We need a folding four-rotor crop-spraying drone with an 8 litre tank, for growers and small contractors with hilly or broken plots. One person drives it out in a pickup, sets it up in gloves without tools, and refills it many times a day. Folded it should stay within 750 mm long, 700 mm wide and 600 mm high, and weigh no more than 20 kg with its battery and an empty tank. Tank and battery must come out by hand without spilling chemical. Plan on 8,000 machines a year.

Dealers already have chargers for 51.8 V packs, so stay on that voltage. Fully loaded it should hover on 3.7 kW, and one charge has to see a full tank sprayed. Each rotor must be able to pull 140 N in a hard pull-out, and the structure has to take that. It sprays through the standard flat-fan tips with a 15 mm flange, at about 2 bar and at least 1.7 litres a minute in total. It must follow the ground, see obstacles ahead and give the pilot a forward view. It lives in dust, rain, fertiliser and pesticide. It must know when an arm isn't locked, and a fault on the spraying side must never stop the rotors.

Factory cost, battery included, should be around 2,000 euros. We have machining, sheet metal, welding, a moulding hall and an assembly line, plus regular suppliers for castings, forgings, extrusions, sintered parts, springs, composites, rubber, blown and thermoformed plastics, coatings and electronics. Show me the layout first, and tell me plainly where it falls short.

The designer's answer:

**What the air asks for**

I budget 16.8 kg with the battery. Eight litres make that 24.8 kg at take-off, so each rotor carries 24.8 × 9.81 / 4 = 61 N in hover. An 838 mm rotor sweeps 0.55 m², and its ideal power is 61^1.5 / √(2 × 1.225 × 0.55) = 410 W. If the blade reaches 60% of ideal, the shaft needs 680 W. Four of them at 80% through motor and controller take 3.4 kW, and pumps and electronics bring it to about 3.6 kW. Power goes with one over the diameter, so a 700 mm rotor would need about 4.3 kW and is out. Larger discs run out of room: open, the front and rear discs clear each other by about 160 mm, and longer arms would lengthen the folded machine.

**Folding 475 mm arms into the box**

The rotor sits 475 mm from its fold pin. If the arms folded straight down from pins 362 mm above the ground, they would need legs nearly 200 mm taller, and the 532 mm height would pass 700. If all four folded in one plane, the arms of a side would have to lie beside each other. A 55 mm motor radius next to a 19 mm tube radius adds 74 mm a side, and 600 mm becomes 748.

So they fold on two levels. The front arms rise 9° and fold back. The rear fold pins are pitched 10.5°, so those arms drop forward underneath, yet rise when they are swung out. The price is an order: front arms open first and close last. The blades must fold too, because a one-piece rotor would stand out 419 mm beyond the motor's axis. Each blade swings on its own pivot, 40 mm from the axis, and a foam holder keeps the pair along the arm.

**The lift path**

At 140 N the fold sees 140 × 0.475 = 66.5 N m. Two flanged bushes, 54 mm apart between centres, take that as 1.2 kN each on an 8 mm shoulder bolt. A loose locking pin would be simpler than a latch, but it leaves play and gets lost in a field. I use an over-centre latch: a 56 mm lever and two parallel 42 mm links, going 10° past dead centre against a rubber buffer. The buffer is 8 mm thick and squeezed by 1.5, which I estimate at 900 N, still to be tested. A spring catch then snaps over the arm's link pin so that a knock can't throw the lever. The magnet for the arm's Hall switch is on the lever, so the switch reports only an arm that is both open and latched.

The arm is a bought carbon tube, 38 × 35 mm. At the mouth of its root the bending is 140 × 0.411 = 58 N m over 1,510 mm³, or 38 MPa, where even a quasi-isotropic lay-up bears some 300. The same tube in aluminium would add about 100 g an arm. Here the carbon is worth its price.

For the body, a single casting round the tank would measure about 400 × 540 mm. Two die-cast cross frames joined by two sawn 20 × 30 × 1.5 mm aluminium box beams need smaller dies, and that suits the cost aim. An arm's lift reaches a beam through two dowels 76 mm apart: 140 × 0.387 / 0.076 = 0.7 kN each, give or take 70 N for the lift itself. Dowel holes and seats are reamed to a position of 0.04 mm. Spacings can then differ by 0.08 mm against 0.03 of play, so one beam hole of each pair must become a lengthwise slot. At mid-length the beam carries at most 71 N m. Across its screw pilots the section modulus is about 970 mm³, so 73 MPa against a yield of about 170 for 6063-T6. Fatigue at the pilots must still be worked out.

The legs are two bent 6061 hoops, 20 × 1.5 mm, with bent braces that also carry the round radar.

**Motor and blades**

The motors drive directly; a gearbox would only add mass and wear. At 84 rpm a volt a motor gives 0.114 N m an ampere: 3.6 N m at 32 A steady and 5.9 N m at the 52 A peak. A 140 N pull needs about 2,380 W at the shaft, which at an estimated 3,850 rpm is 5.9 N m. Hover needs about 2.6 N m. So hovering is easy and the pull-out has no margin. Its speed alone takes 3,850 / 84 = 46 V, so a nearly empty pack is likely to fall short. Two 6902 bearings carry each shaft; the lower one takes the lift, 140 N along its axis against about 0.56 kN, a quarter of its static rating.

The moulded nylon blades pull at an estimated 3 kN each at full speed. They pivot on steel bushes clamped between two forged aluminium plates. Motor base and bell are die-cast, with the fits turned afterwards.

**Chemical on one side, current on the other**

The tank is blown HDPE, lifts straight up between the frames and stands on load cells. A diaphragm pump would close at rest, but its valves and membrane wear in suspensions. I take two small centrifugal pumps driven by magnets through a closed wall, so no shaft seal meets the chemical. At 13,000 rpm the vane tips run at 20.7 m/s, and half of ρu² is 2.1 bar. Four 015 tips pass 4 × 0.59 × √(2/3) = 1.9 litres a minute at 2 bar. These pumps leak through at rest, so each nozzle has a solenoid valve and each hose a coupling that seals both halves.

The battery feeds a distribution board in the front frame. Switch, plug, socket and terminals are rated 250 A, against four times 52 A plus the rest, 211 A. Pumps, payload and flight electronics each have their own fuse, and the motors their own data bus. The arm feeds have no fuse, so a short in one can blow the battery's and stop all four rotors. Each feed must get its own. Harness and hose pass round each fold pin and wind loosely in the tube, which takes up the 27 mm that opening the arm sets free.

**Making and building it**

At 8,000 a year moulds and dies pay. Covers are moulded ASA; brackets and motor mounts are glass-filled nylon. Both beams are one piece turned over, and one lever serves all four arms. Large threads on the tank's fittings are cut on a lathe, which saves unscrewing moulds.

Frames, hoops and beams go together first, then battery bay, load cells and boards. The arms follow, rear ones first. Their leads are drawn through bare holes and plugged in while the frames are still open, and split grommets close round them. Rear shell, deck and nose come next; tank and battery drop in last. In service, four couplings and one plug part before the tank lifts out.

**Verdicts**

- Folded size: met, 680 × 600 × 532 mm against 750 × 700 × 600.
- Mass: met at the 16.8 kg budget. My piece-by-piece sum runs about 7% higher, near 18.0 kg, which still passes the 20 allowed.
- 8 litres: met at the foot of the filler neck.
- 51.8 V: met, 14 cells of 3.7 V.
- Hover on 3.7 kW: missed by my sum, and to be tested. I get 3.6 kW at the budget mass but about 3.8 at the heavier sum, and the open rotors' lean of 9 to 10.5° adds nearly 0.1. For 3.7 the full machine may weigh 0.986 × 24.8 × (3.5 / 3.4)^(2/3) = 24.9 kg, so the castings must lose 1.1 kg, plus whatever the stronger motor supply adds, and their strength be worked out again. That leaves nothing over for the guessed 60% and 80%, so one rotor's hover power must be measured first.
- A tank a charge: to be tested. Spraying takes 4.2 minutes, about 250 of 492 Wh.
- 140 N a rotor: counted as missed until the motors change. The tube and beams carry it by the sums above, fatigue aside. Forks, roots, motor mounts, blades and clamps are to be tested, and so is the motor's pull, with no torque in reserve and probably too little speed on a nearly empty pack. That would miss the target, so the motors need a winding with more rpm a volt, worked out from the pack's lowest voltage under load. It will draw over 52 A. Even at 46 V four rotors take 4 × 2,380 / 0.8 / 46 = 259 A, so the 250 A supply must be uprated along with controllers and leads.
- Standard tips: not shown. The cap's seat narrows to 15.0 mm, so it must be widened to clear the 15 mm flange. 2 bar and 1.7 litres a minute: to be tested, 1.9 calculated.
- Ground, obstacles and view: round radar, forward radar and camera are fitted; to be tested.
- Set-up, tank and battery by hand: no tools needed. Work in gloves, spill-free parting and resistance to dust, rain and chemicals: to be tested.
- Unlocked arm reported: to be tested.
- Spray faults kept from the rotors: met for a short in a pump, by separate fuses. The battery's manager, which holds the main switch, reports on the payload bus, so it must keep the switch closed through any fault on that bus, to be tested. Each nozzle valve is fed by its rotor's controller, behind a fuse there, so a shorted valve is to be tested. So is a hose leaking onto the harness.
- 8,000 a year: the processes suit it.
- 2,000 euros: not costed; suppliers' prices must settle it. Small castings, sawn beams, shared pieces and lathe-cut threads serve it.

Two weak spots stay open. The filler cap opens only with the front right arm unfolded, so please say if you refill folded. The round radar hangs 43 mm above the ground, which is little in stubble, so it must be raised or guarded.

Two more could hurt someone, and I don't accept them. Losing one rotor would lose the machine, so flight control must then give up heading and land on the other three, two of them pulling 26 × 9.81 / 2 = 128 N each. That takes about 47 A, over the steady 32, so how long the motors bear it must be worked out, and the landing tested with a full tank. There is no separate stop button; the battery's own button cuts the supply, but it sits among the turning blades. So the pilot's remote must have a stop for all four motors, guarded against a slip in flight.

The model that follows has neither the lighter castings nor the faster motors with their stronger supply yet, nor the arm fuses, dowel slots, wider nozzle seat and safer radar. All hold up its release, and some alter what dies and moulds are cut from. So does the three-rotor landing until it has passed its test: no grower may fly without it and the stop.

design.py (build123d, millimetres) builds the pieces and their assembly, and ends with product, the parts list, where each made piece names the folder of its shop programs. Its other words: bodies: what moves as one, the first standing still; joins: how the copies of a body hold; joints: a tree, each at 0 in the pose drawn; stops: copies that meet at the end of a range; loops: pins that close a linkage; cables: drawn only; order: each copy with the way it comes from, and how far; show: about six seconds of the product at work; limbs: a latch, tab or flap that bends as part of its piece; carries: the load of its use; yearly: how many are made in a year; spec: the ratings, loads, sizes and flows of such a product; drives: what moves each axis; tools: tool points with their payload; balances: it walks, flies, swims or balances; tolerances: datums, sizes and fits that matter, by piece. Part 1 of 4:

FILE: design.py
"""Folding four-rotor crop-spraying drone with an 8 litre tank, as it stands folded."""
import math
from functools import cache

from build123d import *


# Axes
FOLD_X, FOLD_Y = 186, 204
FRONT_Z, REAR_Z = 362, 321
REAR_PITCH, FRONT_RISE = 10.5, 9
FOLDED, SWING, OVERSWING = 85.5, 125, 0.5  # heading of a folded arm, its swing when latched, and how much further the dead centre pulls it
TUBE_START, TUBE_OFFSET, ARM_LENGTH = 18, -8, 457
BLADE_PIVOT, BLADE_LENGTH, BLADE_PITCH = 40, 379, 229
BLADE_OVERSWING = 120  # past straight, to where a blade meets the clamp
# Each arm as stowed: heading of the clamp and of its two blades, place of the holder
STOWED = [(-46, 182, 186.5, -236), (48, 180.5, 175.5, -285), (55.5, 181, 175, -247), (-55.5, 177, 183.5, -330)]

# Fold and its over-centre latch
FOLD_PIN, BUSH_D, LATCH_PIN = 8, 12, 5
FORK_HALF, KNUCKLE_HALF, KNUCKLE_GAP, KNUCKLE_STOCK = 30, 24, 35, 1.2
KNUCKLE = [(17, 15), (11, 15), (-11, 10, 9), (-12.5, TUBE_OFFSET), (-8, -16, 4), (12, -23), (12.2, -31), (17, -31), (17.6, TUBE_OFFSET)]
SLEEVE_D, SLEEVE_LENGTH, SLEEVE_BORE, ROOT_BOLT_X, ROOT_PAD = 45, 46, 38.2, 37, 22.8
LEVER_PIN, LEVER_HOME, BUFFER_AT = (26, -37), 2, (6.6, -27.4)  # seen from the open arm
LEVER_LENGTH, LINK_LENGTH, OVER_CENTRE = 56, 42, 10
BUFFER = (30, 6, 8)  # the latched arm squeezes it by 1.5, three times what play and casting can take away; its 900 N keep the lever past the dead centre
LEVER_HALF, LINK_Z, LINK_T, LINK_W = 10, 10.3, 2, 10.4
LEVER = [(-4, -1), (1.5, -19, 11), (26, -18, 30), (48, -7), (58, -5), (83, -19, 1), (85, -16, 1), (58, 3), (45, -0.5), (25, -9.6, 20), (7, -9.8, 3), (3, 1)]
EAR_R = 6.5
CATCH_T, CATCH_W, CATCH_BEND, CATCH_LIP, CATCH_RAMP, CATCH_SEAT = 0.5, 12, 2, 8, 40, -16.1
CATCH_SCREWS, CATCH_EYE, CATCH_Z, CATCH_MARGIN, CATCH_LIFT = [(-3, 0), (3, 0)], 5.6, -13.3, 5, 6
MAGNET, MAGNET_AT, SWITCH_X = (6, 3), (45, 6), 53  # on the lever, and its switch along the tube

# Arm tube, motor mount and guard, measured from the rotor axis
TUBE_D, TUBE_BORE, TUBE_END, PEG_X, PEG_D = 38, 35, 43, -98, 6  # the tube runs on under the motor
POD = [(77, 18, 15), (22, 60, 62), (-42, 59, 40), (-66, 37, 20), (-128, 36, 8)]
POD_CROWN, POD_BROW = [(55, 22, 50), (22, 55, 54), (-39, 55, 38), (-64, 34, 22), (-126, 33, 6)], 9
GUARD_HEAD = [(75, 17, 16), (21, 58, 60), (-36, 57, 36), (-60, 26, 16)]
POD_WALL, POD_GAP, POD_TOP, GUARD_TAIL, GUARD_DEPTH = 2, 0.3, 24, 26, 39
SADDLES, HEAD_SADDLE, SPAR_Y, MOTOR_DECK = (-65, -84, -112), 35, 32, 3
POD_SCREWS, HEAD_SCREWS = ([(x, y) for x in row for y in (-25, 25)] for row in (SADDLES[::2], [HEAD_SADDLE]))
HEAD_SCREW_Z, HOSE_X, GUARD_DRAINS = -22, -7, [(52, 0), (-40, 0), (20, -36), (20, 36)]
STALK_X, STALK_LENGTH, STALK_FLANGE, STALK_SCREWS = 20, 120, 4, [(-15, 0), (15, 0)]
VALVE_D, VALVE_LENGTH, VALVE_SPIGOT, VALVE_STUD, VALVE_OUTLET = 26, 27, 9, 12, 16  # both threads have a pitch of 1
HOSE_D, VALVE_ELBOW = 6, (-19, 0)
ESC_X, ESC_CASE, ESC_DEPTH, ESC_FINS, ESC_PAD = -104, (93, 62, 6, (2.5, 0)), 20, 6, (34, 44, 2)
PHASE_PLUG_D, PHASE_PLUG_LENGTH, PHASE_PLUG_AT = 18, 36, (-35, 24, -27)
ESC_SCREWS = [(x, side * y) for x, y in ((44, 15), (-14, 19)) for side in (-1, 1)]
ESC_BOARD, ESC_BOARD_SCREWS, ESC_BOARD_HOLE, ESC_BOSS_HOLE, ESC_BOARD_Z = (80, 54), [(-36, -23), (-36, 23)], 2.7, 8.4, 4 - ESC_DEPTH
ESC_PLUGS, ESC_PHASES = {"supply": (-11, 0), "bus": (-25.5, 22.6), "valve": (-25.5, -22.6)}, [(36, y) for y in (15.5, 0, -15.5)]
ESC_LEADS = [(ESC_PLUGS["supply"][0], ESC_PLUGS["supply"][1] + y) for y in (3.7, -3.7)]

# Motor, measured from the tube's axis
STATOR_D, STATOR_BORE, STATOR_Z, STATOR_STACK, SLOTS = 100, 68, 28, 10, 36
BELL_D, BELL_BORE, BELL_Z, BELL_TOP, CLAMP_Z = 110, 107.5, 26, 45, 47
BACK_IRON_BORE = 104.1  # the steel ring that returns the magnets' flux reaches from here to the bell
BEARING, BEARING_Z, BEARING_SPRING = (15, 28, 7), (20, 33), 1.2  # sealed 6902 with C3 play
BASE_D, MOTOR_BOLT_CIRCLE, CAP_BOLT_CIRCLE, CAP_T = 71, 52, 92, 1.5
BASE_WINDOW, BASE_WINDOW_X, BASE_FLOOR = (10, 16, 3), 24.4, 3
BEARING_SEAT, FLOATING_SEAT, JOURNAL = 27.98, 28.02, 15.01  # N7 for the lower bearing, G7 for the upper, and k5
SHAFT_SEAT, SHAFT_TIP, COLLAR_Z, SHAFT_TOP = 14, 12, 41.5, 65
CLAMP_SCREWS, CLAMP_PILOT = [(-22, 0), (22, 0)], 20
PIVOTS = [(BLADE_PIVOT, 0), (-BLADE_PIVOT, 0)]
CLAMP_FACES, CLAMP_TOP = (55, 65), 70
BLADE_ROOT_T, BLADE_EYE, BLADE_BUSH, WASHER_T = 8.3, 36, 14, 0.5
BLADE_Z = CLAMP_FACES[1] - WASHER_T - BLADE_ROOT_T / 2  # a wave washer presses each blade up against its upper washer
# Blade stations: distance from the pivot, leading width, trailing width, thickness, share of the pitch
BLADE = [(4, 16, 16, 4.8, 0), (15, 16.5, 16.5, 4.8, 0), (27, 18, 20, 4.7, 0.08), (42, 22, 29, 4.5, 0.45), (63, 29, 39, 4.4, 0.88), (100, 31, 39, 4.4, 1),
         (150, 28, 33, 4.2, 1), (200, 24, 27, 3.8, 1), (260, 19, 21, 3.2, 1), (320, 15, 16, 2.6, 1), (BLADE_LENGTH, 12, 12, 2, 1)]
HOLDER = [(-28, 80, 6), (75, 80, 20), (73, 38, 20), (24, -30, 18), (-14, -30, 5), (-20, 30, 8), (-28, 48, 5)]
HOLDER_T, HOLDER_OFF = 24, 130

# Cross frames, measured from the middle between two fold pins; -y is outboard
FRAME_HALF, FRAME_WALL, FRAME_FLOOR, FRAME_DRAFT = 140, 2.4, 2.4, 1.5
FRONT_TRAY = [(0, -80), (112, -80, 8), (146, -50), (146, 70), (0, 70)]
REAR_TRAY = [(0, -56), (146, -56), (146, 26), (0, 26)]
FORK = [(-47, -54), (3, -52.5, 7), (16, 14, 14), (-47, 23)]
FORK_GAP = [(-47, -24.2), (20, -25.4), (20, 25.4), (-47, 24.2)]
BULKHEAD_Y, GUIDES, GUIDE_PLAY = -45, (-70, 70), 0.5
SOCKET_X, SOCKET_DEPTH, SOCKET_BORE, SOCKET_BOLT_Z, SOCKET_FLAT = 145, 28, 20.25, -42, 14
DECK_SCREWS = [(side * x, y) for x, y in ((133, BULKHEAD_Y), (133, 19), (65, -73), (105, 63), (35, 63)) for side in (-1, 1)]
TAIL_SCREWS = [(side * x, y) for x, y in ((133, -38), (133, 13), (45, -48), (45, 18)) for side in (-1, 1)]
SEAL, LID_Z = (3, 1.5), FORK_HALF + 1  # deck and tail shell stand on bosses, and squeeze a foam tape by a third
CHIN_SCREWS = [(-100, -50), (100, -50)]
BOARD_Z, BOARD_T, BOARD_CORNER, BOARD_HOLE, DECK_T = -22, 1.6, 2, 3.2, 1.5
VOLTS, ROTOR_AMPS, PEAK_AMPS, PUMP_AMPS = 51.8, 32, 52, 1.1
POWER_BOARD, POWER_SCREWS = (150, 76), [(x, y) for x in (-70, 70) for y in (-33, 33)]
SPRAY_BOARD, SPRAY_SCREWS, SPRAY_Y = (120, 56), [(x, y) for x in (-55, 55) for y in (-23, 23)], -15
FLIGHT_BOARD, FLIGHT_SCREWS, FLIGHT_Y = (96, 70), [(x, y) for x in (-43, 43) for y in (-30, 30)], -9
POWER_PLUGS = {"plus": (40, 22), "minus": (20, 22), "arm": (60, 13), "switch": (60, 0), "spray": (-46, 30), "radar": (-28, 30), "flight": (-10, 30), "battery": (6.5, 30)}
TERMINAL_PINS, TERMINAL_HOLE = [(2.54 * i, 2.54 * j) for i in range(-2, 3) for j in range(-2, 3)], 1.45  # press-fit M6 terminal, 250 A
SPRAY_PLUGS = {"supply": (53, -7), "tank": (-53, -7), "switch": (52, 10), "cell": (42, 21)}
FLIGHT_PLUGS = {"supply": (-14, 30), "radar": (4, 30), "camera": (16, 30), "radio": (29, 30)}
RADIO_AT, RADIO_SCREWS = (92, 12), [(0, -18), (0, 18)]
CAMERA_SCREWS, RADAR_SCREWS = [(-40, -21), (40, -21)], [(-32, 16), (32, 16)]  # in the front wall
BEAM, BEAM_WALL, BEAM_Z, BEAM_Y = (20, 30), 1.5, 347, (-166, 166)
BEAM_BOLTS, BEAM_DOWELS, HORN_T = (-150, -94, 94, 150), (-160, -84, 84, 160), 4.5  # two dowels carry each arm's moment, two screws clamp
DOWEL, DOWEL_SEAT, DOWEL_HOLE, CLINCH_HOLE, PUNCH_HOLE = (5, 8), 4.97, 5.03, 8.7, 12
DOWEL_POSITION = 0.04  # the zone that each dowel's seat and hole lie in, so that a pair goes in together
CELL_Y, SEAT_SCREWS, CELL_SCREWS = -34, [(0, -70), (0, 70)], [(0, -7), (0, 7)]
CLIP_Y, LANES = (-60, 20), (160, 152, 144, 138)  # cables under the beams
STOW_Y, STOW_FOOT, STOW_SCREWS, STOW_MOUTH, JAW_BEND = 113, 3.2, [(0, -7), (0, 7)], 35, 4

# Landing gear
LEG_D, LEG_WALL, LEG_BEND, LEG_KNEE = 20, 1.5, 45, 74
SKID_X, SKID_Z, SKID_Y = 197, 21, (-358, 330)
FOOT_Y, FOOT_LENGTH, FOOT_BORE = (-245, 220), 66, 19
BRACE_D, BRACE_WALL, BRACE_BEND, BRACE_Z, BRACE_TAIL = 18, 1.2, 45, 160, 9
BRACE_APEX, BRACE_HOLE = (-45, -85), (80, 112)
LUG_REACH, LUG_SCREWS = 26, [(-22, 0), (22, 0)]
DOME_D, DOME_HEIGHT, DOME_Y, DOME_SCREWS, PLATE_T = 75, 106, -54, [(-27, 0), (27, 0)], 2

# Nose, measured like the front frame
SHELL_WALL, SEAM_Z = 2, -31
NOSE = [(0, -122), (30, -122), (146, -97, 6), (173, -50, 8), (173, 66, 6), (156, 78, 6), (0, 78)]
CROWN_X = (0, 50, 100, 145, 185)
CROWN = {-140: (44, 42, 34, 18, 0), -96: (60, 58, 49, 32, 12), -50: (71, 70, 64, 49, 27), 0: (75, 75, 73, 60, 34), 90: (79, 79, 77, 64, 39)}
SPINE_HALF, SPINE_TOP, SPINE_FRONT = 35, 87, -124
BEZEL, BEZEL_Z, BEZEL_DEPTH, WEEP_HOLE = (63, 81), 44, 13, (27, -50)
VENT, VENT_AT, VENT_SEAT, VENT_TOP = (55, 81), (75, 24), 71, 77
ANTENNA_AT, ANTENNA_Z, ANTENNA_D, ANTENNA_HEIGHT, ANTENNA_SCREWS = (131, 28), 93, 41, 33, [(0, -13), (0, 13)]
SHELL_SCREWS, SHELL_SEAT = [(-75, -26), (75, -26)], 66.5
CAMERA, CAMERA_Z, CAMERA_DEPTH, LAMP_X = (68, 32), -34, 52, 22
CHIN_Z = -48
TAIL, TAIL_TOP = [(139, -56), (147, -47), (147, 26)], 48

# Tank, measured from the mouth of its outlet. Rows of its cores: height, half width, front, back, parting line
TANK_AT, TANK_WALL, TANK_ROUND, TANK_SEAM = (0, -40, 220), 2.5, 10, -38
TANK_BELLY = [(28, 47, -47, 47, 0), (40, 121, -75, 85, TANK_SEAM), (170, 121, -75, 85, TANK_SEAM)]  # 8 litres reach the foot of the filler neck, 8.5 its lip
TANK_ROOF = [(162, 141, -74, 86, TANK_SEAM), (185, 141, -74, 86, TANK_SEAM), (232, 66, -50, 80, TANK_SEAM)]
TANK_CREST = [(196, 106, -56, -28, TANK_SEAM), (302, 49, -43, -33, TANK_SEAM)]
TANK_RIDGE = [(190, 36, -72, -30, TANK_SEAM), (225, 30, -71, -30, TANK_SEAM)]
TANK_BEAD = [(z, 123, -40, 22, TANK_SEAM) for z in (108.5, 109.5)]  # clicks under a finger of each seat
GRIP, GRIP_Z = (98, 35), 267
KEY_R, KEY_DEPTH, KEY_TOP = 14, 7, 148  # a groove in its back takes a rib of the battery bay, so it goes in one way only
OUTLET_NECK, OUTLET_PITCH, FILLER_PITCH, FILLER_SHOULDER = 83, 2, 3, 7
OUTLET_D, FILLER_Y, FILLER_HOLE, FILLER_D, FILLER_HEIGHT, CAP_D = 90, 31, 68, 104, 25, 119

# Pumps, measured from the tank's outlet
PUMP_X, PUMP_SKIRT, PUMP_THREAD, PUMP_CEILING, PUMP_FACE, CHAMBER_D = 29, 9, 9.5, -5, -20, 48
IMPELLER_Y, IMPELLER_D, SPOUT_Y, SPOUT_END = -6, 31, 17, -36
SPOUT_D, SPOUT_TIP = 8.2, 7  # each spout tapers to enter its 8 x 1.5 O-ring, to ISO 3601-2
PUMP_SCREWS = [(x, y) for x in (-20, 20) for y in (-24, 24)]
PUMP_WALL_T, THRUST_T, DRIVE_DEPTH, PUMP_MOTOR_SCREWS = 2, 0.6, 8, [(-8, 0), (8, 0)]
SPINDLE, SPINDLE_BOSS, SPINDLE_Z, CARBON_BUSH, SEAL_GROOVE = (3, 18), 3, PUMP_FACE - 0.6, (7, 3.05, 10.5), (1.6, 2.8)
SEAL_LEAD, SEAL_LEAD_ANGLE, SEAL_LEAD_ROUND = 2, 18, 0.3  # lead-in to ISO 3601-2 for each chamber's 48 x 2 O-ring
SEAL_LEDGE_Z, SEAL_LEDGE_GAP = PUMP_FACE + SEAL_LEAD, 0.2  # a ledge on the pump wall keeps the ring past the lead-in
METER_TOP, METER_BOSSES, METER_GRIP, SPOUT_SEAL_Z = SPOUT_END + 7, [(-10, 22), (10, 22)], 12.8, SPOUT_END + 4

# Battery and its bay, measured from the top of the bay
BAY_AT, BAY_T, BAY_SCREWS = (0, 110, 365), 3, [(x, y) for x in (-150, 150) for y in (-38, 28)]
BATTERY, BATTERY_HEAD, BATTERY_DEPTH, BATTERY_SEAM, BATTERY_TOP = (164, 84), (232, 92), 170, 14, 40
BATTERY_SCREWS = [(x, y) for x in (-106, 106) for y in (-36, 36)]
PLUG_X, PLUG, SOCKET_SCREWS = 100, (14, 40), [(0, -28), (0, 28)]
HANDLE_SPAN, HANDLE_HEIGHT, HANDLE_D = 110, 28, 8


# Sketches and features
ADD, CUT, KEEP, TOOL = Mode.ADD, Mode.SUBTRACT, Mode.INTERSECT, Mode.PRIVATE
TAP_DRILL = {2.5: 2.05, 3: 2.5, 4: 3.3, 5: 4.2, 6: 5}


def slope(degrees):
    return math.tan(math.radians(degrees))


def spun(point, degrees):
    return tuple(Vector(*point).rotate(Axis.Z, degrees))[:2]


def ring_of(count, diameter, first=0):
    return [spun((diameter / 2, 0), first + 360 * k / count) for k in range(count)]


def both_sides(half):
    """A closed outline from its half on the +x side."""
    half = [p for p in half if p[0]]
    return half + [(-p[0], *p[1:]) for p in reversed(half)]


def both_ends(half):
    """A closed outline from its half on the +y side."""
    return half + [(x, -y, r) for x, y, r in reversed(half)]


def oblong(width, height, radius=0, at=(0, 0)):
    return [(at[0] + i * width / 2, at[1] + j * height / 2, radius) for i, j in ((-1, -1), (1, -1), (1, 1), (-1, 1))]


def inset(corners, by):
    """An anticlockwise outline moved inward, its corner radii with it."""
    moved = []
    for before, here, after in zip(corners[-1:] + corners, corners, corners[1:] + corners):
        a, b = (Vector(here[:2]) - Vector(before[:2])).normalized(), (Vector(after[:2]) - Vector(here[:2])).normalized()
        point = Vector(here[:2]) + Vector(-a.Y - b.Y, a.X + b.X) * (by / (1 + a.dot(b)))
        moved.append((point.X, point.Y, max(here[2] - math.copysign(1, a.cross(b).Z) * by, 0.5) if here[2:] and here[2] else 0))
    return moved


def outline(corners):
    """A face through corners (x, y) or (x, y, radius)."""
    if sum(a[0] * b[1] - a[1] * b[0] for a, b in zip(corners, corners[1:] + corners)) < 0:
        corners = corners[::-1]
    with BuildSketch(mode=TOOL) as sketch:
        Polygon(*[c[:2] for c in corners], align=None)
        for corner in corners:
            if corner[2:] and corner[2]:
                fillet(sketch.vertices().sort_by_distance((*corner[:2], 0))[0], corner[2])
    return sketch.sketch.face()


def placed(solids, mode, on):
    solids = [solid.moved(on.location) for solid in solids]
    if mode != TOOL:
        add(solids, mode=mode)
    return solids


def pad(corners, start, end, draft=0, mode=ADD, on=Plane.XY):
    """An outline extruded from one height to another, narrowing by its draft."""
    solid = extrude(outline(corners), abs(end - start), dir=(0, 0, 1), taper=draft, mode=TOOL).solid()
    return placed([(solid if end > start else solid.mirror(Plane.XY)).moved(Pos(0, 0, start))], mode, on)[0]


def posts(places, diameter, start, end, draft=0, mode=ADD, on=Plane.XY):
    """Round bosses, narrowing by their draft."""
    length, planes = abs(end - start), [Plane((*at, start), x_dir=(0.6, 0.8, 0), z_dir=(0, 0, end - start)) for at in places]
    tip = diameter / 2 - length * slope(draft)
    return placed([Solid.make_cone(diameter / 2, tip, length, p) if draft else Solid.make_cylinder(tip, length, p) for p in planes], mode, on)


def holes(places, diameter, start, end, draft=0, on=Plane.XY):
    posts(places, diameter, start, end, draft, CUT, on)


def turned(profile, mode=ADD, places=((0, 0),), on=Plane.XY):
    """A profile of (radius, height) revolved about z."""
    solid = revolve(Plane.XZ * outline(profile), Axis.Z, mode=TOOL).solid().rotate(Axis.Z, 20)
    return placed([solid.moved(Pos(*at)) for at in places], mode, on)[0]


def blind_threads(places, size, face, depth, on=Plane.XY):
    """Tapped holes down from a face, drilled one diameter deeper."""
    core, floor = TAP_DRILL[size] / 2, face - depth - size
    turned([(0, face), (size / 2, face), (size / 2, face - depth), (core, face - depth), (core, floor), (0, floor - core * slope(31))], CUT, places, on)


def bent_tube(points, diameter, wall, radius):
    with BuildLine(mode=TOOL) as path:
        for before, corner, after in zip(points, points[1:], points[2:]):
            back, on = (before - corner).normalized(), (after - corner).normalized()
            reach = radius / slope(back.get_angle(on) / 2)
            Line(before if before is points[0] else last, corner + back * reach)
            last = corner + on * reach
            TangentArc(corner + back * reach, last, tangent=-back)
        Line(last, points[-1])
    with BuildSketch(Plane(points[0], z_dir=points[1] - points[0]), mode=TOOL) as section:
        Circle(diameter / 2)
        if wall:
            Circle(diameter / 2 - wall, mode=CUT)
    sweep(section.sketch, path.wire())


def point(place, *at):
    return (place * Pos(*at)).position


def way(place, *along):
    return point(place, *along) - place.position


CENTRE = [(0, 0)]
FLIP = Rot(180, 0, 0)
FRONT = Pos(0, -FOLD_Y, FRONT_Z)
REAR = Pos(0, FOLD_Y, REAR_Z) * Rot(REAR_PITCH, 0, 180)
FRONT_WALL = Plane((0, FRONT_TRAY[0][1] + FORK_HALF * slope(FRAME_DRAFT), 0), x_dir=(1, 0, 0), z_dir=(0, -1, -slope(FRAME_DRAFT)))


# Arm root and latch
KNEE_ALONG, KNEE_PAST = spun((LEVER_LENGTH, 0), OVER_CENTRE)
LATCHED_SPAN = KNEE_ALONG - math.sqrt(LINK_LENGTH ** 2 - KNEE_PAST ** 2)
ARM_PIN = tuple(a + b for a, b in zip(LEVER_PIN, spun((LATCHED_SPAN, 0), LEVER_HOME - OVER_CENTRE)))


def sleeve_plane(rise):
    return Plane((TUBE_START, TUBE_OFFSET, 0), x_dir=(0, 1, 0), z_dir=(1, 0, slope(rise)))


def root_bolt(rise):
    x, z = spun((ROOT_BOLT_X, 0), rise)
    return TUBE_START + x, z


ROOT_PARTING = Plane.XZ.offset(-TUBE_OFFSET)


def sleeve_core(rise, mode=CUT):
    return turned([(0, -9), (15.3, -9), (15.7, 0.3), (18, 0.3), (18.9, SLEEVE_LENGTH + 1), (0, SLEEVE_LENGTH + 1)], mode, on=sleeve_plane(rise))


@cache
def root_casting(rise):
    with BuildPart() as ears:
        for side in (-1, 1):
            pad(oblong(40, 6, 0, (ARM_PIN[0], side * 7.2)), 14, 40, 1.5, on=ROOT_PARTING)
        pad([(31, -22), (ARM_PIN[0] - 5.7, ARM_PIN[1] - EAR_R, 6), (ARM_PIN[0] + 5.7, ARM_PIN[1] - EAR_R, 6), (49, -22)], -20, 20, mode=KEEP)
    with BuildPart() as sleeve:
        posts(CENTRE, SLEEVE_D, -8, SLEEVE_LENGTH, on=sleeve_plane(rise))
        split(bisect_by=Plane.YZ.offset(15))
    with BuildPart() as root:
        for side in (-1, 1):
            pad(oblong(60, 2 * (KNUCKLE_HALF + KNUCKLE_STOCK)), 0, side * 30, 1.5, on=ROOT_PARTING)
        pad(KNUCKLE, -30, 30, mode=KEEP)
        for side in (-1, 1):
            pad(oblong(46, KNUCKLE_GAP + 1.5, 3, (-9.6, 0)), side * 30, 0, 1.5, CUT, ROOT_PARTING)
        add([sleeve.part, ears.part])
        for side in (-1, 1):
            posts([root_bolt(rise)], 9.4, side * 19, side * ROOT_PAD, 3, on=ROOT_PARTING)
        sleeve_core(rise)
    return root.part


def arm_root(rise):
    with BuildPart() as root:
        add(root_casting(rise))
        for side in (-1, 1):
            pad(oblong(40, 70, 0, (-1, TUBE_OFFSET)), side * KNUCKLE_HALF, side * 30, mode=CUT)
        bore = SLEEVE_BORE / 2
        turned([(0, 0), (bore, 0), (bore, SLEEVE_LENGTH - 0.6), (bore + 0.6, SLEEVE_LENGTH), (0, SLEEVE_LENGTH)], CUT, on=sleeve_plane(rise))
        holes(CENTRE, FOLD_PIN, -30, 30)
        holes([ARM_PIN], LATCH_PIN, -12, 12)
        holes([root_bolt(rise)], 4.5, -24, 24, on=ROOT_PARTING)
    return root.part


def make_right_root():
    return arm_root(FRONT_RISE)


def make_left_root():
    with BuildPart() as root:
        add(make_right_root())
        mirror(about=Plane.XY, mode=Mode.REPLACE)
    return root.part


def make_rear_root():
    return arm_root(0)


LEVER_EYES, CATCH_AT = [(0, 0), (LEVER_LENGTH, 0)], spun((LATCHED_SPAN, 0), -OVER_CENTRE)
CATCH_FACE = Plane((CATCH_AT[0], CATCH_AT[1] + CATCH_SEAT, 0), x_dir=(1, 0, 0), z_dir=(0, -1, 0))
MAGNET_FACE = Plane((*MAGNET_AT, 0), x_dir=(1, 0, 0), z_dir=(0, -1, 0))


@cache
def lever_casting():
    stop = spun((ARM_PIN[0] - LEVER_PIN[0], ARM_PIN[1] - LEVER_PIN[1] - EAR_R - 2.5), -LEVER_HOME)
    with BuildPart() as lever:
        pad(LEVER, 0, LEVER_HALF, 1.5)
        split(bisect_by=Plane((LEVER_LENGTH + 6, 0, LEVER_HALF), z_dir=(slope(12), 0, 1)), keep=Keep.BOTTOM)
        posts([stop], 5, 0, LEVER_HALF, 1)  # lands on the root's ears past the dead centre
        pad(oblong(CATCH_W, 4, 1, (CATCH_FACE.origin.X, CATCH_FACE.origin.Y + 2)), 0, CATCH_MARGIN, 1)
        pad(oblong(9, 9, 1, (MAGNET_AT[0], MAGNET_AT[1] - 4.5)), 0, 4.5, 1.5)
        posts(LEVER_EYES[:1], 10.8, 0, KNUCKLE_HALF + 0.4, 1.2)
        posts(LEVER_EYES[1:], 11, 0, LEVER_HALF, 1.5)
        holes(LEVER_EYES[:1], 4.7, KNUCKLE_HALF + 0.4, 0, 1.2)
        holes(LEVER_EYES[1:], 4.5, LEVER_HALF, 0, 2)
        mirror(about=Plane.XY)
    return lever.part


def make_latch_lever():
    with BuildPart() as lever:
        add(lever_casting())
        holes(LEVER_EYES, LATCH_PIN, -30, 30)
        holes(CATCH_SCREWS, 2.5, 0, -12, on=CATCH_FACE)
        bore = MAGNET[0] / 2 + 0.05
        turned([(0, 0), (bore, 0), (bore, MAGNET[1]), (0, MAGNET[1] + bore * slope(31))], CUT, on=MAGNET_FACE)
    return lever.part


def make_safety_catch():
    """A leaf on the lever. When the lever is home its eye springs over the tail of the arm's link pin; a finger on its lip frees it"""
    under, back, tip = CATCH_Z - CATCH_T, CATCH_SEAT - CATCH_T, Vector(CATCH_MARGIN, CATCH_Z) + spun((CATCH_LIP, 0), -CATCH_RAMP)
    with BuildPart() as catch:
        pad([(CATCH_SEAT, CATCH_MARGIN), (CATCH_SEAT, CATCH_Z, CATCH_BEND), (CATCH_MARGIN, CATCH_Z, CATCH_BEND + CATCH_T), tuple(tip)[:2], tuple(tip + spun((0, -CATCH_T), -CATCH_RAMP))[:2],
             (CATCH_MARGIN - CATCH_T * slope(CATCH_RAMP / 2), under, CATCH_BEND), (back, under, CATCH_BEND + CATCH_T), (back, CATCH_MARGIN)], -CATCH_W / 2, CATCH_W / 2, on=Plane.YZ)
        holes(CENTRE, CATCH_EYE, CATCH_Z, under)
        holes(CATCH_SCREWS, 2.7, -CATCH_SEAT, -back, on=Plane.XZ)
    return catch.part


LINK_EYES, LINK_HOLE = [(0, 0), (LINK_LENGTH, 0)], LATCH_PIN


def make_latch_link():
    with BuildPart() as link:
        with BuildSketch():
            with Locations((LINK_LENGTH / 2, 0)):
                SlotCenterToCenter(LINK_LENGTH, LINK_W)
        extrude(amount=LINK_T)
        holes(LINK_EYES, LINK_HOLE, 0, LINK_T)
    return link.part


# Motor mount and guard: two halves that clamp the tube
POD_OUTLINE, MOTOR_FEET, MOTOR_SLEEVE = both_ends(POD), ring_of(4, MOTOR_BOLT_CIRCLE, 45), 8


def mount_body(wall):
    levels = [(POD_GAP, inset(POD_OUTLINE, wall)), (POD_BROW - wall / 2, inset(POD_OUTLINE, wall + 0.4)), (POD_TOP - wall * MOTOR_DECK / POD_WALL, inset(both_ends(POD_CROWN), wall * 0.9))]
    with BuildPart() as body:
        loft([Pos(0, 0, z) * outline(corners) for z, corners in levels], ruled=True)
    return body.part


def saddles(places, floor, face):
    for x in places:
        pad(oblong(2.2, 120, 0, (x, 0)), floor, face, 0.6)


def tube_way():
    holes(CENTRE, TUBE_D, -140, TUBE_END, on=Plane.YZ)


@cache
def make_motor_mount():
    with BuildPart() as ribs:
        saddles([HEAD_SADDLE, -HEAD_SADDLE, *SADDLES], POD_TOP, POD_GAP)
        for side in (-1, 1):
            pad(oblong(HEAD_SADDLE - SADDLES[0], 2.2, 0, ((HEAD_SADDLE + SADDLES[0]) / 2, side * SPAR_Y)), POD_TOP, POD_GAP, 0.6)
        posts(POD_SCREWS + HEAD_SCREWS, 9, POD_TOP, POD_GAP, 1)
        add(mount_body(1), mode=KEEP)
    with BuildPart() as mount:
        add(mount_body(0))
        add(mount_body(POD_WALL), mode=CUT)
        add(ribs.part)
        tube_way()
        posts([(PEG_X, 0)], PEG_D - 0.1, POD_TOP - 2, 16, 1)  # clocks the motor on the tube
        holes([(PEG_X, 0)], 2.5, POD_TOP, 18, 1)
        holes(CENTRE, 34.4, POD_TOP, 18, 1)
        holes(MOTOR_FEET, MOTOR_SLEEVE - 0.06, POD_TOP, 18)
        for angle in range(0, 360, 90):  # cooling air and phase leads
            pad(oblong(9, 15, 3, (BASE_WINDOW_X + 0.6, 0)), POD_TOP, 18, 1, CUT, Plane.XY.rotated((0, 0, angle)))
        holes(POD_SCREWS, 4.8, POD_TOP, 0, 0.6)
        holes(HEAD_SCREWS, 3.2, 0, POD_TOP - MOTOR_DECK, 0.5)
    return mount.part


def guard_body(wall):
    with BuildPart() as head:
        pad(inset(both_ends(GUARD_HEAD), wall), -4, wall - GUARD_DEPTH, 15)
        fillet(head.edges().group_by(Axis.Z)[0], 5 - wall)
    with BuildPart() as body:
        pad(inset(POD_OUTLINE, wall), -POD_GAP, wall - GUARD_TAIL, 8)
        add(head.part)
    return body.part


@cache
def make_motor_guard():
    stalk_screws = [(STALK_X + x, y) for x, y in STALK_SCREWS]
    with BuildPart() as ribs:
        saddles(SADDLES, -GUARD_TAIL, -POD_GAP)
        saddles([HEAD_SADDLE], -GUARD_DEPTH, -POD_GAP)
        posts(POD_SCREWS + HEAD_SCREWS, 8.6, -GUARD_TAIL + 1, -POD_GAP, 1)
        posts(HEAD_SCREWS, 12.6, 1 - GUARD_DEPTH, HEAD_SCREW_Z + 2.5, 1)
        pad(oblong(1.8, 110, 0, stalk_screws[0]), 1 - GUARD_DEPTH, 6 - GUARD_DEPTH, 1)
        for y in (-11, 11):
            pad(oblong(70, 1.8, 0, (stalk_screws[0][0] + 35, y)), 1 - GUARD_DEPTH, 6 - GUARD_DEPTH, 1)
        x, y, z = PHASE_PLUG_AT
        for along in (8, PHASE_PLUG_LENGTH - 8):
            pad(oblong(1.8, 20, 0, (x + along, y)), 1 - GUARD_DEPTH, 8 - GUARD_DEPTH, 1)
        holes([(y, z)], PHASE_PLUG_D + 0.06, x, x + PHASE_PLUG_LENGTH, on=Plane.YZ)
        add(guard_body(1), mode=KEEP)
    with BuildPart() as guard:
        add(guard_body(0))
        add(guard_body(POD_WALL), mode=CUT)
        add(ribs.part)
        tube_way()
        posts(stalk_screws, 8, 1 - GUARD_DEPTH, 13 - GUARD_DEPTH, 1)
        holes(stalk_screws, 3.2, -GUARD_DEPTH, 11 - GUARD_DEPTH, 0.5)
        holes([(HOSE_X, 0)], 11, -GUARD_DEPTH, POD_WALL - GUARD_DEPTH)
        holes(GUARD_DRAINS, 9, -GUARD_DEPTH, POD_WALL - GUARD_DEPTH)  # they also let the motor's cooling air in
        holes(POD_SCREWS, 3.2, 0, POD_WALL - GUARD_TAIL, 0.5)
        holes(HEAD_SCREWS, 8.8, -GUARD_DEPTH, HEAD_SCREW_Z, 1)
        holes(HEAD_SCREWS, 4.7, 0, HEAD_SCREW_Z, 0.6)
        holes([(ESC_X + x, y) for x, y in ESC_SCREWS], 3.4, -GUARD_TAIL, POD_WALL - GUARD_TAIL)
        for x in (-62, -108):
            pad(oblong(25, 20, 4, (x, 0)), 0, -GUARD_TAIL, 1, CUT)  # the controller's leads pass with their plugs
    return guard.part


def controller_room(mode=CUT):
    return pad(inset(oblong(*ESC_CASE), 1.8), 0, 2 - ESC_DEPTH, 2.5, mode)


@cache
def controller_casting():
    floor = -ESC_DEPTH
    with BuildPart() as case:
        pad(oblong(*ESC_CASE), 0, floor, 1.5)
        controller_room()
        posts(ESC_SCREWS, 7.8, floor + 1, 0, 2)
        for x, y in ESC_SCREWS[:2]:
            pad(oblong(3.4, 6, 0, (x + 1.7, y)), floor + 1, 0, 2)
        posts(ESC_BOARD_SCREWS, 7, floor + 1, ESC_BOARD_Z, 3)
        for y in range(-21, 22, 7):
            pad(oblong(ESC_CASE[0] - 8, 2.2, 0, (ESC_CASE[3][0], y)), floor + 0.5, floor - ESC_FINS, 2)
        posts(ESC_BOARD_SCREWS, 6.6, floor + 0.5, floor - 5.4, 2)
    return case.part


def make_controller_case():
    with BuildPart() as case:
        add(controller_casting())
        blind_threads(ESC_SCREWS, 3, 0, 7)
        blind_threads(ESC_BOARD_SCREWS, 2.5, ESC_BOARD_Z, 4.5)
    return case.part


@cache
def stalk_moulding():
    with BuildPart() as stalk:
        pad(oblong(42, 22, 8), 0, -STALK_FLANGE, 1)
        posts(CENTRE, 19, -1, -STALK_LENGTH, 0.7)
        turned([(0, 0), (7.2, 0), (VALVE_STUD / 2, 12 - STALK_LENGTH), (VALVE_STUD / 2 - 0.4, 12 - STALK_LENGTH), (VALVE_STUD / 2 - 0.55, -STALK_LENGTH), (0, -STALK_LENGTH)], CUT)
        holes(STALK_SCREWS, 4.3, 0, -STALK_FLANGE, 0.5)
    return stalk.part


def make_nozzle_stalk():
    with BuildPart() as stalk:
        add(stalk_moulding())
        holes(CENTRE, VALVE_STUD, -STALK_LENGTH, 12 - STALK_LENGTH)
    return stalk.part


NOZZLE_THREAD = 8.3


@cache
def nozzle_moulding():
    with BuildPart() as cap:
        posts(CENTRE, 22, 0, -12, 2)
        pad(oblong(38, 3, 1.2), 0, -12, 1.5)
        for y in (-7, 7):
            pad(oblong(13, 2.4, 1, (0, y)), -11, -18, 2)
        holes(CENTRE, 15.2, 0, -10, 0.55)  # takes a flat-fan tip with the 15 mm flange of ISO 8169
        holes(CENTRE, 10.4, -10, -12)
    return cap.part


def make_nozzle_cap():
    with BuildPart() as cap:
        add(nozzle_moulding())
        holes(CENTRE, VALVE_OUTLET, 0, -NOZZLE_THREAD)
    return cap.part


# Motor
SPRING_SEAT = BEARING_Z[1] - BEARING_SPRING


@cache
def base_casting():
    low, high, seat, bore = BEARING_Z[0], BEARING_Z[1] + BEARING[2], STATOR_BORE / 2, BEARING[1] / 2
    top, floor = STATOR_Z + STATOR_STACK, POD_TOP + BASE_FLOOR
    with BuildPart() as base:
        turned([(bore - 0.4, low), (16.8, low), (17, POD_TOP), (seat + 2, POD_TOP), (seat + 1.8, STATOR_Z + 0.4), (seat + 0.7, STATOR_Z + 0.4), (seat + 0.4, top), (seat - 2.4, top),
                (seat - 3, floor, 1), (17.4, floor, 1), (16.8, high), (bore - 0.4, high), (bore - 0.8, SPRING_SEAT + 0.4), (bore - 1.8, SPRING_SEAT + 0.4),
                (bore - 2.2, low + BEARING[2] - 0.4), (bore - 0.8, low + BEARING[2] - 0.4)])
        posts(MOTOR_FEET, 11.6, floor - 1, floor + 7, 3)
        holes(MOTOR_FEET, 3.9, floor + 7, POD_TOP, 2.5)
        for angle in range(0, 360, 90):
            pad(oblong(*BASE_WINDOW, (BASE_WINDOW_X, 0)), floor + 1, POD_TOP, 4, CUT, Plane.XY.rotated((0, 0, angle)))
    return base.part


def make_motor_base():
    low, high, seat, bore, top = BEARING_Z[0], BEARING_Z[1] + BEARING[2], STATOR_BORE / 2 - 0.02, BEARING_SEAT / 2, STATOR_Z + STATOR_STACK
    with BuildPart() as base:
        add(base_casting())
        turned([(seat, STATOR_Z), (BASE_D / 2, STATOR_Z), (BASE_D / 2, low), (seat + 4, low), (seat + 4, top), (seat - 0.5, top), (seat, top - 0.5)], CUT)
        turned([(0, low), (bore + 0.5, low), (bore, low + 0.5), (bore, low + BEARING[2]), (0, low + BEARING[2])], CUT)
        turned([(0, high), (FLOATING_SEAT / 2 + 0.5, high), (FLOATING_SEAT / 2, high - 0.5), (FLOATING_SEAT / 2, SPRING_SEAT), (0, SPRING_SEAT)], CUT)
        holes(MOTOR_FEET, 5, POD_TOP, top)
    return base.part


MAGNET_TOP, BELL_HUB, BELL_HOLES = STATOR_Z + STATOR_STACK + 1, CLAMP_FACES[0] - 0.5, ring_of(12, 72)


@cache
def bell_casting():
    rim, bore, roof, hole = BELL_D / 2, BELL_BORE / 2, BELL_TOP - 3, SHAFT_SEAT / 2
    with BuildPart() as bell:
        turned([(hole - 0.3, COLLAR_Z - 0.4), (10.5, COLLAR_Z - 0.4), (10.6, roof), (bore - 1.9, roof, 1), (bore - 1.7, MAGNET_TOP - 0.4), (bore - 0.9, MAGNET_TOP - 0.4), (bore - 0.3, BELL_Z),
                (rim, BELL_Z), (rim - 0.35, BELL_TOP, 1), (28, BELL_TOP), (27.9, CLAMP_Z), (CLAMP_PILOT / 2 - 0.05, CLAMP_Z), (CLAMP_PILOT / 2 - 0.25, BELL_HUB), (hole - 0.8, BELL_HUB)])
        posts(CLAMP_SCREWS, 8, roof + 1, roof - 3, 3)
        holes(BELL_HOLES, 13, BELL_TOP, roof, 4)
        for angle in range(0, 360, 30):  # under the cap these fling out the air that cools the winding
            pad(oblong(22, 9, 0, (rim - 8, 0)), BELL_TOP, BELL_TOP - 1.4, 10, CUT, Plane.XY.rotated((0, 0, angle)))
    return bell.part


def make_motor_bell():
    bore, hole = BELL_BORE / 2, SHAFT_SEAT / 2
    with BuildPart() as bell:
        add(bell_casting())
        turned([(45, BELL_Z), (bore + 0.4, BELL_Z), (bore, BELL_Z + 0.4), (bore, MAGNET_TOP), (45, MAGNET_TOP)], CUT)
        turned([(0, COLLAR_Z - 1), (12, COLLAR_Z - 1), (12, COLLAR_Z), (hole + 0.6, COLLAR_Z), (hole, COLLAR_Z + 0.6), (hole, BELL_HUB), (0, BELL_HUB)], CUT)
        holes(CLAMP_SCREWS, 4, CLAMP_Z, BELL_Z)
        holes(ring_of(4, CAP_BOLT_CIRCLE, 45), 2.5, BELL_TOP, BELL_Z)
    return bell.part


# The pin is tight in the shaft and has play in the upper clamp: it only keeps the rotor on if the bell's press fit lets go. The press clocks the shaft by its cross hole
CROSS_PIN, CROSS_PIN_LENGTH, CROSS_PIN_SEAT, CROSS_PIN_HOLE, CROSS_PIN_Z = 5, 22, 4.97, 6, 60.5
SHAFT_FOOT = BEARING_Z[0] + 0.3
SHAFT = [(BEARING[0] / 2 - 0.5, SHAFT_FOOT), (JOURNAL / 2, SHAFT_FOOT + 0.5), (JOURNAL / 2, BEARING_Z[1] + BEARING[2]), (9, BEARING_Z[1] + BEARING[2]), (9, COLLAR_Z),
         (SHAFT_SEAT / 2 + 0.02, COLLAR_Z), (SHAFT_SEAT / 2 + 0.02, BELL_HUB - 1.5), (SHAFT_TIP / 2 - 0.02, BELL_HUB + 0.5), (SHAFT_TIP / 2 - 0.02, SHAFT_TOP - 0.5), (SHAFT_TIP / 2 - 0.5, SHAFT_TOP)]


def make_motor_shaft():
    with BuildPart() as shaft:
        turned([(0, SHAFT_FOOT), *SHAFT, (0, SHAFT_TOP)])
        blind_threads(CENTRE, 6, -SHAFT_FOOT, 12, Plane(FLIP))
        holes([(0, CROSS_PIN_Z)], CROSS_PIN_SEAT, -8, 8, on=Plane.XZ)
    return shaft.part


def make_motor_cap():
    rim = BELL_D / 2 - 0.5
    with BuildPart() as cap:
        turned([(28.5, 0), (rim, 0), (rim - 0.1, 0.8), (rim - 1.5, CAP_T), (28.6, CAP_T)])
        holes(ring_of(4, CAP_BOLT_CIRCLE, 45), 2.9, 0, CAP_T)
    return cap.part


# Rotor
CLAMP_OUTLINE = [(-54, -15, 14), (0, -13, 60), (54, -15, 14), (54, 15, 14), (0, 13, 60), (-54, 15, 14)]
FORGE_STOCK = 1


@cache
def lower_clamp_forging():
    middle = (CLAMP_Z + CLAMP_FACES[0]) / 2
    with BuildPart() as clamp:
        for face in (CLAMP_Z - FORGE_STOCK, CLAMP_FACES[0] + FORGE_STOCK):
            pad(oblong(108, 30, 14.5), middle, face, 5)
    return clamp.part


def make_lower_clamp():
    top = CLAMP_FACES[0]
    with BuildPart() as clamp:
        add(lower_clamp_forging())
        pad(oblong(120, 40), CLAMP_Z, top, mode=KEEP)
        holes(CENTRE, CLAMP_PILOT, CLAMP_Z, top)
        holes(PIVOTS, 6, CLAMP_Z, top)
        holes(CLAMP_SCREWS, 4.5, CLAMP_Z, top)
        holes(CLAMP_SCREWS, 7.6, top - 4.5, top)
    return clamp.part


@cache
def upper_clamp_forging():
    with BuildPart() as clamp:
        pad(CLAMP_OUTLINE, CLAMP_FACES[1] - FORGE_STOCK, CLAMP_TOP, 5)
        fillet(clamp.edges().group_by(Axis.Z)[-1], 2)
        turned([(0, CLAMP_FACES[1]), (10.6, CLAMP_FACES[1]), (9.8, BELL_HUB + 1.2, 1.5), (0, BELL_HUB + 1.2)])
    return clamp.part


CLAMP_LAND = BLADE_PIVOT - BLADE_EYE / 2 - 1


def make_upper_clamp():
    with BuildPart() as clamp:
        add(upper_clamp_forging())
        for side in (-1, 1):
            pad(oblong(40, 40, 0, (side * (CLAMP_LAND + 20), 0)), CLAMP_FACES[1], BLADE_Z, mode=CUT)
        holes(CENTRE, SHAFT_TIP, BELL_HUB, SHAFT_TOP + 1)
        holes(PIVOTS, 6.2, BLADE_Z, CLAMP_TOP)
        holes([(0, CROSS_PIN_Z)], CROSS_PIN_HOLE, -12, 12, on=Plane.XZ)
    return clamp.part


def blade_lean(station, hand):
    """Rise of the chord a millimetre toward +y; hand is 1 for a rotor that turns anticlockwise."""
    return hand * station[4] * BLADE_PITCH / (2 * math.pi * (station[0] + BLADE_PIVOT))


def blade_section(station, hand):
    """A flat-bottomed aerofoil with a narrow land at each edge; toward the root it becomes an even shank."""
    x, lead, trail, thick, share = station
    upper, lower = [], []
    for chord, full, shank in ((0, 0, 0), (0.05, 0.45, 0.5), (0.15, 0.82, 0.85), (0.33, 1, 1), (0.6, 0.78, 1), (0.85, 0.33, 0.85), (0.95, 0.11, 0.5), (1, 0, 0)):
        y, land = hand * (lead - chord * (lead + trail)), 1.3 - 0.3 * chord
        depth, z = (thick - land) * (full * share + shank * (1 - share)), y * blade_lean(station, hand)
        upper.append(Vector(x, y, z + land / 2 + depth * (0.5 + 0.4 * share)))
        lower.append(Vector(x, y, z - land / 2 - depth * (0.5 - 0.4 * share)))
    skins = [Edge.make_spline(side, parameters=[0, 0.08, 0.19, 0.36, 0.6, 0.83, 0.93, 1]) for side in (upper, lower)]
    return Face(Wire([skins[0], Edge.make_line(upper[-1], lower[-1]), skins[1], Edge.make_line(lower[0], upper[0])]))


@cache
def blade(hand):
    eye, half = BLADE_EYE / 2, BLADE_ROOT_T / 2
    with BuildPart() as part:
        loft([blade_section(station, hand) for station in BLADE])
        for side in (-1, 1):
            pad([(BLADE_LENGTH + x, side * y, r) for x, y, r in ((-12, 14, 0), (-1, 11, 7), (1, 0.5, 0), (4, 0.5, 0), (4, 14, 0))], -8, 8, mode=CUT)
        turned([(0, -half), (eye - 0.3, -half), (eye, -1), (eye, 1), (eye - 0.3, half), (0, half)], on=Plane.XY.rotated((0, 0, 120)))
        holes(CENTRE, BLADE_BUSH + 0.2, -half, half)
        for side in (-1, 1):  # cored so that two unbroken hoops carry the 3 kN of full speed
            turned([(11.3, side * half), (11.5, side * 2, 1), (14.1, side * 2, 1), (14.3, side * half)], CUT)
    return part.part


def make_clockwise_blade():
    return blade(-1)


def make_anticlockwise_blade():
    return blade(1)

def make_blade_holder():
    half = HOLDER_T / 2
    with BuildPart() as holder:
        pad(HOLDER, 0, half, 2)
        fillet(holder.edges().group_by(Axis.Z)[-1], 3)
        holes(CENTRE, TUBE_D - 2, half, 0, 2)
        pad([(0, -15), (0, 15), (-10, 16.2), (-30, 24), (-30, -24), (-10, -16.2)], half, 0, 2, CUT)
        pad(oblong(110, 11.5, 5, (8, BLADE_Z + 0.7)), half, 0, 2, CUT)
        mirror(about=Plane.XY)
    return holder.part


# Frame
OPEN = FOLDED - SWING
LEVER_AT = spun(LEVER_PIN, OPEN)
BUFFER_SEAT = Rot(0, 0, OPEN) * Pos(*BUFFER_AT) * Rot(0, 0, 1.5)
FOLD_HOLES = [(side * FOLD_X, 0) for side in (-1, 1)]
LEVER_HOLES = [(side * (FOLD_X + LEVER_AT[0]), LEVER_AT[1]) for side in (-1, 1)]
SOCKETS = [(side * SOCKET_X, 0) for side in (-1, 1)]
# The ways through the grommets: place and diameter
HARNESS_D, FLOOR_HOLE, FLOOR_LEAN, GROMMET_SQUEEZE, GROMMET_LIP = 8, (28, 36, 8), 45, 0.55, 1.1
SUPPLY_WAYS, FRAME_WAYS = [((1, -10.5), HARNESS_D), ((1, 0), 8), ((1, 10.5), 8), ((-8, 5), 3)], [((0, 0), HARNESS_D), ((0, 11), 4), ((0, -11), 3)]
WINDOW, WINDOW_AT, WINDOW_WAYS, HOSE_WAY = (22, 16, 6), (-9, 7), [((-3, 0), HARNESS_D), ((5, 0), 2)], (148, -8)
SPRAY_POSTS = [(x, y + SPRAY_Y) for x, y in SPRAY_SCREWS]


def beam_holes(front, along):
    return [tuple(point((FRONT if front else REAR).inverse(), 0, y, BEAM_Z))[1:] for y in along if (y < 0) == front]


@cache
def fork():
    """The fixed half of a fold: two plates, a web for the open arm's buffer, and one that stops the folded arm."""
    wall = FORK[0][0]
    with BuildPart() as part:
        pad(FORK, -FORK_HALF, FORK_HALF)
        pad(FORK_GAP, -60, 60, mode=CUT, on=Plane.XZ)
        near, far = (tuple(point(BUFFER_SEAT, 0, y))[:2] for y in (3.2, -3.2))
        pad([(wall, far[1] - 0.7), far, near, (wall, near[1] + 0.7)], -27, 27)
        near, far = spun((11.5, 15), FOLDED), spun((14.5, 15), FOLDED)
        pad([(wall, near[1] - 0.6), near, far, (wall, far[1] + 0.6)], -27, 27)
    return part.part.moved(Pos(FOLD_X, 0, 0))


def floor_hole(front, side):
    """Its x is the way that the cables leave."""
    x, y, heading = (106, 35, 25) if front else (98, 3, 90)
    return Pos(side * x, y, -FORK_HALF) * Rot(0, 0, 90 + side * (heading - 90))


def harness_window(side, mode=CUT):
    return pad(oblong(*WINDOW, WINDOW_AT), side, -side * 4.5, 3, mode, Plane.YZ.offset(side * FRAME_HALF))


def horn(front, side):
    """Carries an end wall on along the side beam."""
    shape = [(68, -FORK_HALF), (127, -FORK_HALF + 4, 3), (127.7, -1), (68, -1)] if front else [(22, -18), (120, FORK_HALF), (119, 56, 5), (31, 40, 4), (30, FORK_HALF), (24.5, FORK_HALF)]
    with BuildPart(mode=TOOL) as part:
        for parting, end in [(-1, -FORK_HALF)] if front else [(FORK_HALF, -20), (FORK_HALF, 60)]:
            pad(oblong(2 * HORN_T, 130, 0, (side * FRAME_HALF, 75)), parting, end, 1.5)
        pad(shape, 0, -side * 10, mode=KEEP, on=Plane.YZ.offset(side * FRAME_HALF))
    return part.part


@cache
def frame_casting(front):
    tray, floor, screws = both_sides(FRONT_TRAY if front else REAR_TRAY), FRAME_FLOOR - FORK_HALF, DECK_SCREWS if front else TAIL_SCREWS
    back = max(y for _, y, *_ in tray)
    with BuildPart() as room:
        pad(inset(tray, FRAME_WALL), FORK_HALF, floor, FRAME_DRAFT)
        pad(oblong(2 * (FRAME_HALF - FRAME_WALL), 200), FORK_HALF, floor, 1.3, KEEP)
        fillet(room.edges().group_by(Axis.Z)[0], 1.5)
        for x, y in screws:
            outward = 90 - math.copysign(90, x) if abs(x) > FRAME_HALF - 10 else math.copysign(90, y)
            pad([(10, -4.5), (10, 4.5), (-4.5, 4.5, 4), (-4.5, -4.5, 4)], floor - 1, FORK_HALF, 1, CUT, Plane(Pos(x, y) * Rot(0, 0, outward)))
        if front:  # the bulkhead and the back wall strut the upper fork plates against each other
            pad(oblong(2 * FRAME_HALF, 4.2, 0, (0, BULKHEAD_Y)), floor - 1, FORK_HALF, 1, CUT)
    with BuildPart() as frame:
        pad(tray, FORK_HALF, -FORK_HALF, FRAME_DRAFT)
        pad(oblong(2 * FRAME_HALF, 200), -40, 40, mode=KEEP)
        add([fork(), fork().mirror(Plane.YZ)])
        for side in (-1, 1):
            with BuildPart(mode=TOOL) as flange:
                pad([(side * x, y) for x, y in ((FRAME_HALF - 1, 16), (FRAME_HALF + 22, 16), (FRAME_HALF + 8, back - 0.3), (FRAME_HALF - 1, back))], 0, FORK_HALF)
                pad([(side * (FOLD_X + x), z) for x, z in FORK_GAP], -90, 0, mode=CUT, on=Plane.XZ)
            add([flange.part, horn(front, side)])
        reach = TANK_AT[1] + TANK_BELLY[-1][2] - TANK_ROUND - GUIDE_PLAY + FOLD_Y
        for x in GUIDES if front else ():  # they keep the tank from cocking as it is lifted
            pad(oblong(5.6, 18, 2, (x, reach - 9)), FORK_HALF, -65, 1)
        add(room.part, mode=CUT)
        posts(screws, 6.6, FORK_HALF, LID_Z, 3)
        posts(POWER_SCREWS + CHIN_SCREWS if front else SPRAY_POSTS, 7.4, floor - 1, BOARD_Z, 3)
        for x in (-36, 36) if front else ():
            pad(oblong(17, 6, 1.5, (x, FRONT_TRAY[0][1] + 4.6)), floor - 1, 22, 1)
        for y in (-20, 8) if front else (-15,):
            pad(oblong(2 * FRAME_HALF - 4, 2.6, 0, (0, y)), floor - 1, floor + 3, 3)
        for side in (-1, 1):
            pad(oblong(2 * SOCKET_FLAT + 0.6, 2 * SOCKET_FLAT + 0.6, 10, (side * SOCKET_X, 0)), 1 - FORK_HALF, -FORK_HALF - SOCKET_DEPTH, 1.3)
            harness_window(side)
            pad(oblong(*FLOOR_HOLE), FRAME_FLOOR + 1, 0, 3, CUT, Plane(floor_hole(front, side)))
        holes(SOCKETS, SOCKET_BORE - 0.5, -FORK_HALF - SOCKET_DEPTH, -FORK_HALF - 0.3, 1.5)
    return frame.part


def cross_frame(front):
    with BuildPart() as frame:
        add(frame_casting(front))
        holes(FOLD_HOLES, BUSH_D, -FORK_HALF, FORK_HALF)
        holes(LEVER_HOLES, LATCH_PIN, -FORK_HALF, FORK_HALF)
        holes(SOCKETS, SOCKET_BORE, -FORK_HALF - SOCKET_DEPTH, -FORK_HALF)
        holes([(x, SOCKET_BOLT_Z) for x, _ in SOCKETS], 5.3, -16, 16, on=Plane.XZ)
        blind_threads(DECK_SCREWS if front else TAIL_SCREWS, 3, LID_Z, 8)
        holes(POWER_SCREWS + CHIN_SCREWS if front else SPRAY_POSTS, 3, -FORK_HALF, BOARD_Z)
        for side in (-1, 1):
            for along, size in ((BEAM_BOLTS, 6.4), (BEAM_DOWELS, DOWEL_SEAT)):
                holes(beam_holes(front, along), size, side * FRAME_HALF, side * (FRAME_HALF - 7), on=Plane.YZ)
            holes([(side * HOSE_WAY[0], HOSE_WAY[1])], HOSE_D + 3, -10, -20, on=Plane.XZ)
        if front:
            holes(CAMERA_SCREWS + RADAR_SCREWS, 3, 1, -9, on=FRONT_WALL)
    return frame.part


def make_front_frame():
    return cross_frame(True)


def make_rear_frame():
    return cross_frame(False)


BEAM_PILOTS = [CELL_Y + y for _, y in SEAT_SCREWS + CELL_SCREWS] + [BAY_AT[1] + y for _, y in BAY_SCREWS[:2]]
STOW_PILOTS, PILOT_HOLE = [STOW_Y + y for _, y in STOW_SCREWS], 3.1
DOWEL_PLACES = {"Side beam": [[(BEAM_WALL - BEAM[0]) / 2, y, 0] for y in BEAM_DOWELS],
                **{name: [[side * (FRAME_HALF - HORN_T / 2), *at] for side in (-1, 1) for at in beam_holes(front, BEAM_DOWELS)] for name, front in (("Front frame", True), ("Rear frame", False))}}


def make_side_beam():
    with BuildPart() as beam:
        pad(oblong(*BEAM, 2), -BEAM_Y[1], -BEAM_Y[0], on=Plane.XZ)
        pad(inset(oblong(*BEAM, 2), BEAM_WALL), -BEAM_Y[1], -BEAM_Y[0], mode=CUT, on=Plane.XZ)
        for along, size, wall in ((BEAM_BOLTS, PUNCH_HOLE, 1), (BEAM_BOLTS, CLINCH_HOLE, -1), (BEAM_DOWELS, DOWEL_HOLE, -1), (STOW_PILOTS, PILOT_HOLE, 1)):
            holes([(y, 0) for y in along], size, 0, wall * BEAM[0], on=Plane.YZ)
        holes([(0, y) for y in BEAM_PILOTS], PILOT_HOLE, -BEAM[1], BEAM[1])  # it is turned over for the other side; the lower holes drain it
    return beam.part


def stowed_tube(k):
    """Where a folded arm's tube passes the stow clip: outward from the beam, and up."""
    along = way(TUBES[k], 1, 0, 0)
    at = TUBES[k].position + along * ((STOW_Y - TUBES[k].position.Y) / along.Y)
    return round(abs(at.X) - FRAME_HALF - BEAM[0], 1), round(at.Z - BEAM_Z, 1)


@cache
def stow_moulding():
    bore, half, mouth = TUBE_D / 2 + 0.4, 7, STOW_MOUTH / 2
    with BuildPart() as clip:
        pad(oblong(STOW_FOOT, BEAM[1], 0, (STOW_FOOT / 2, 0)), 0, 12, 0.6)
        for (x, y), up in ((stowed_tube(0), 1), (stowed_tube(2), -1)):
            knee, edge = x - 34, up * BEAM[1] / 2
            with BuildPart(mode=TOOL) as jaws:
                turned([(bore, 0), (bore + 4.2, 0), (bore + 4.05, half), (bore + half * slope(12), half)], places=[(x, y)])
                pad([(x + 6, y + mouth), (x + 11, y + mouth, 3), (x + 26, y + mouth + 9), (x + 26, y - mouth - 9), (x + 11, y - mouth, 3), (x + 6, y - mouth)], 0, half, -12, CUT)
            add(jaws.part)
            pad([(0, -up), (0, edge), (knee - 2, y + 2 * up, 3), (x - 21, y + 2 * up), (x - 21, y - 2 * up), (knee + 0.6, y - 2 * up, 1), (STOW_FOOT, edge, 2), (STOW_FOOT, -up)], 0, half, 0.6)
            pad([(1, -up), (1, edge), (knee, y), (knee + 7, y), (9, edge, 10), (9, -up)], 0, 1.2, 2)
        mirror(about=Plane.XY)
    return clip.part


def make_stow_clip():
    """Both folded arms of a side snap into it, and pull out with about 17 N"""
    with BuildPart() as clip:
        add(stow_moulding())
        holes(STOW_SCREWS, 4.3, 0, STOW_FOOT, on=Plane.YZ)
    return clip.part


DECK, DECK_GROMMET = both_sides([FRONT_TRAY[1], (FRAME_HALF, -55.3, 4), (FRAME_HALF, FRONT_TRAY[-1][1], 4)]), (-10, 49)
FLIGHT_POSTS = [(x, y + FLIGHT_Y) for x, y in FLIGHT_SCREWS]
DECK_HOLES = {3.4: DECK_SCREWS + SHELL_SCREWS + FLIGHT_POSTS + [(RADIO_AT[0] + x, RADIO_AT[1] + y) for x, y in RADIO_SCREWS], 14: [DECK_GROMMET]}


def make_deck():
    with BuildPart() as deck:
        pad(DECK, 0, DECK_T)
        for diameter, places in DECK_HOLES.items():
            holes(places, diameter, 0, DECK_T)
    return deck.part


def circuit_board(size, screws, hole):
    with BuildPart() as board:
        pad(oblong(*size, BOARD_CORNER), 0, BOARD_T)
        holes(screws, hole, 0, BOARD_T)
    return board.part
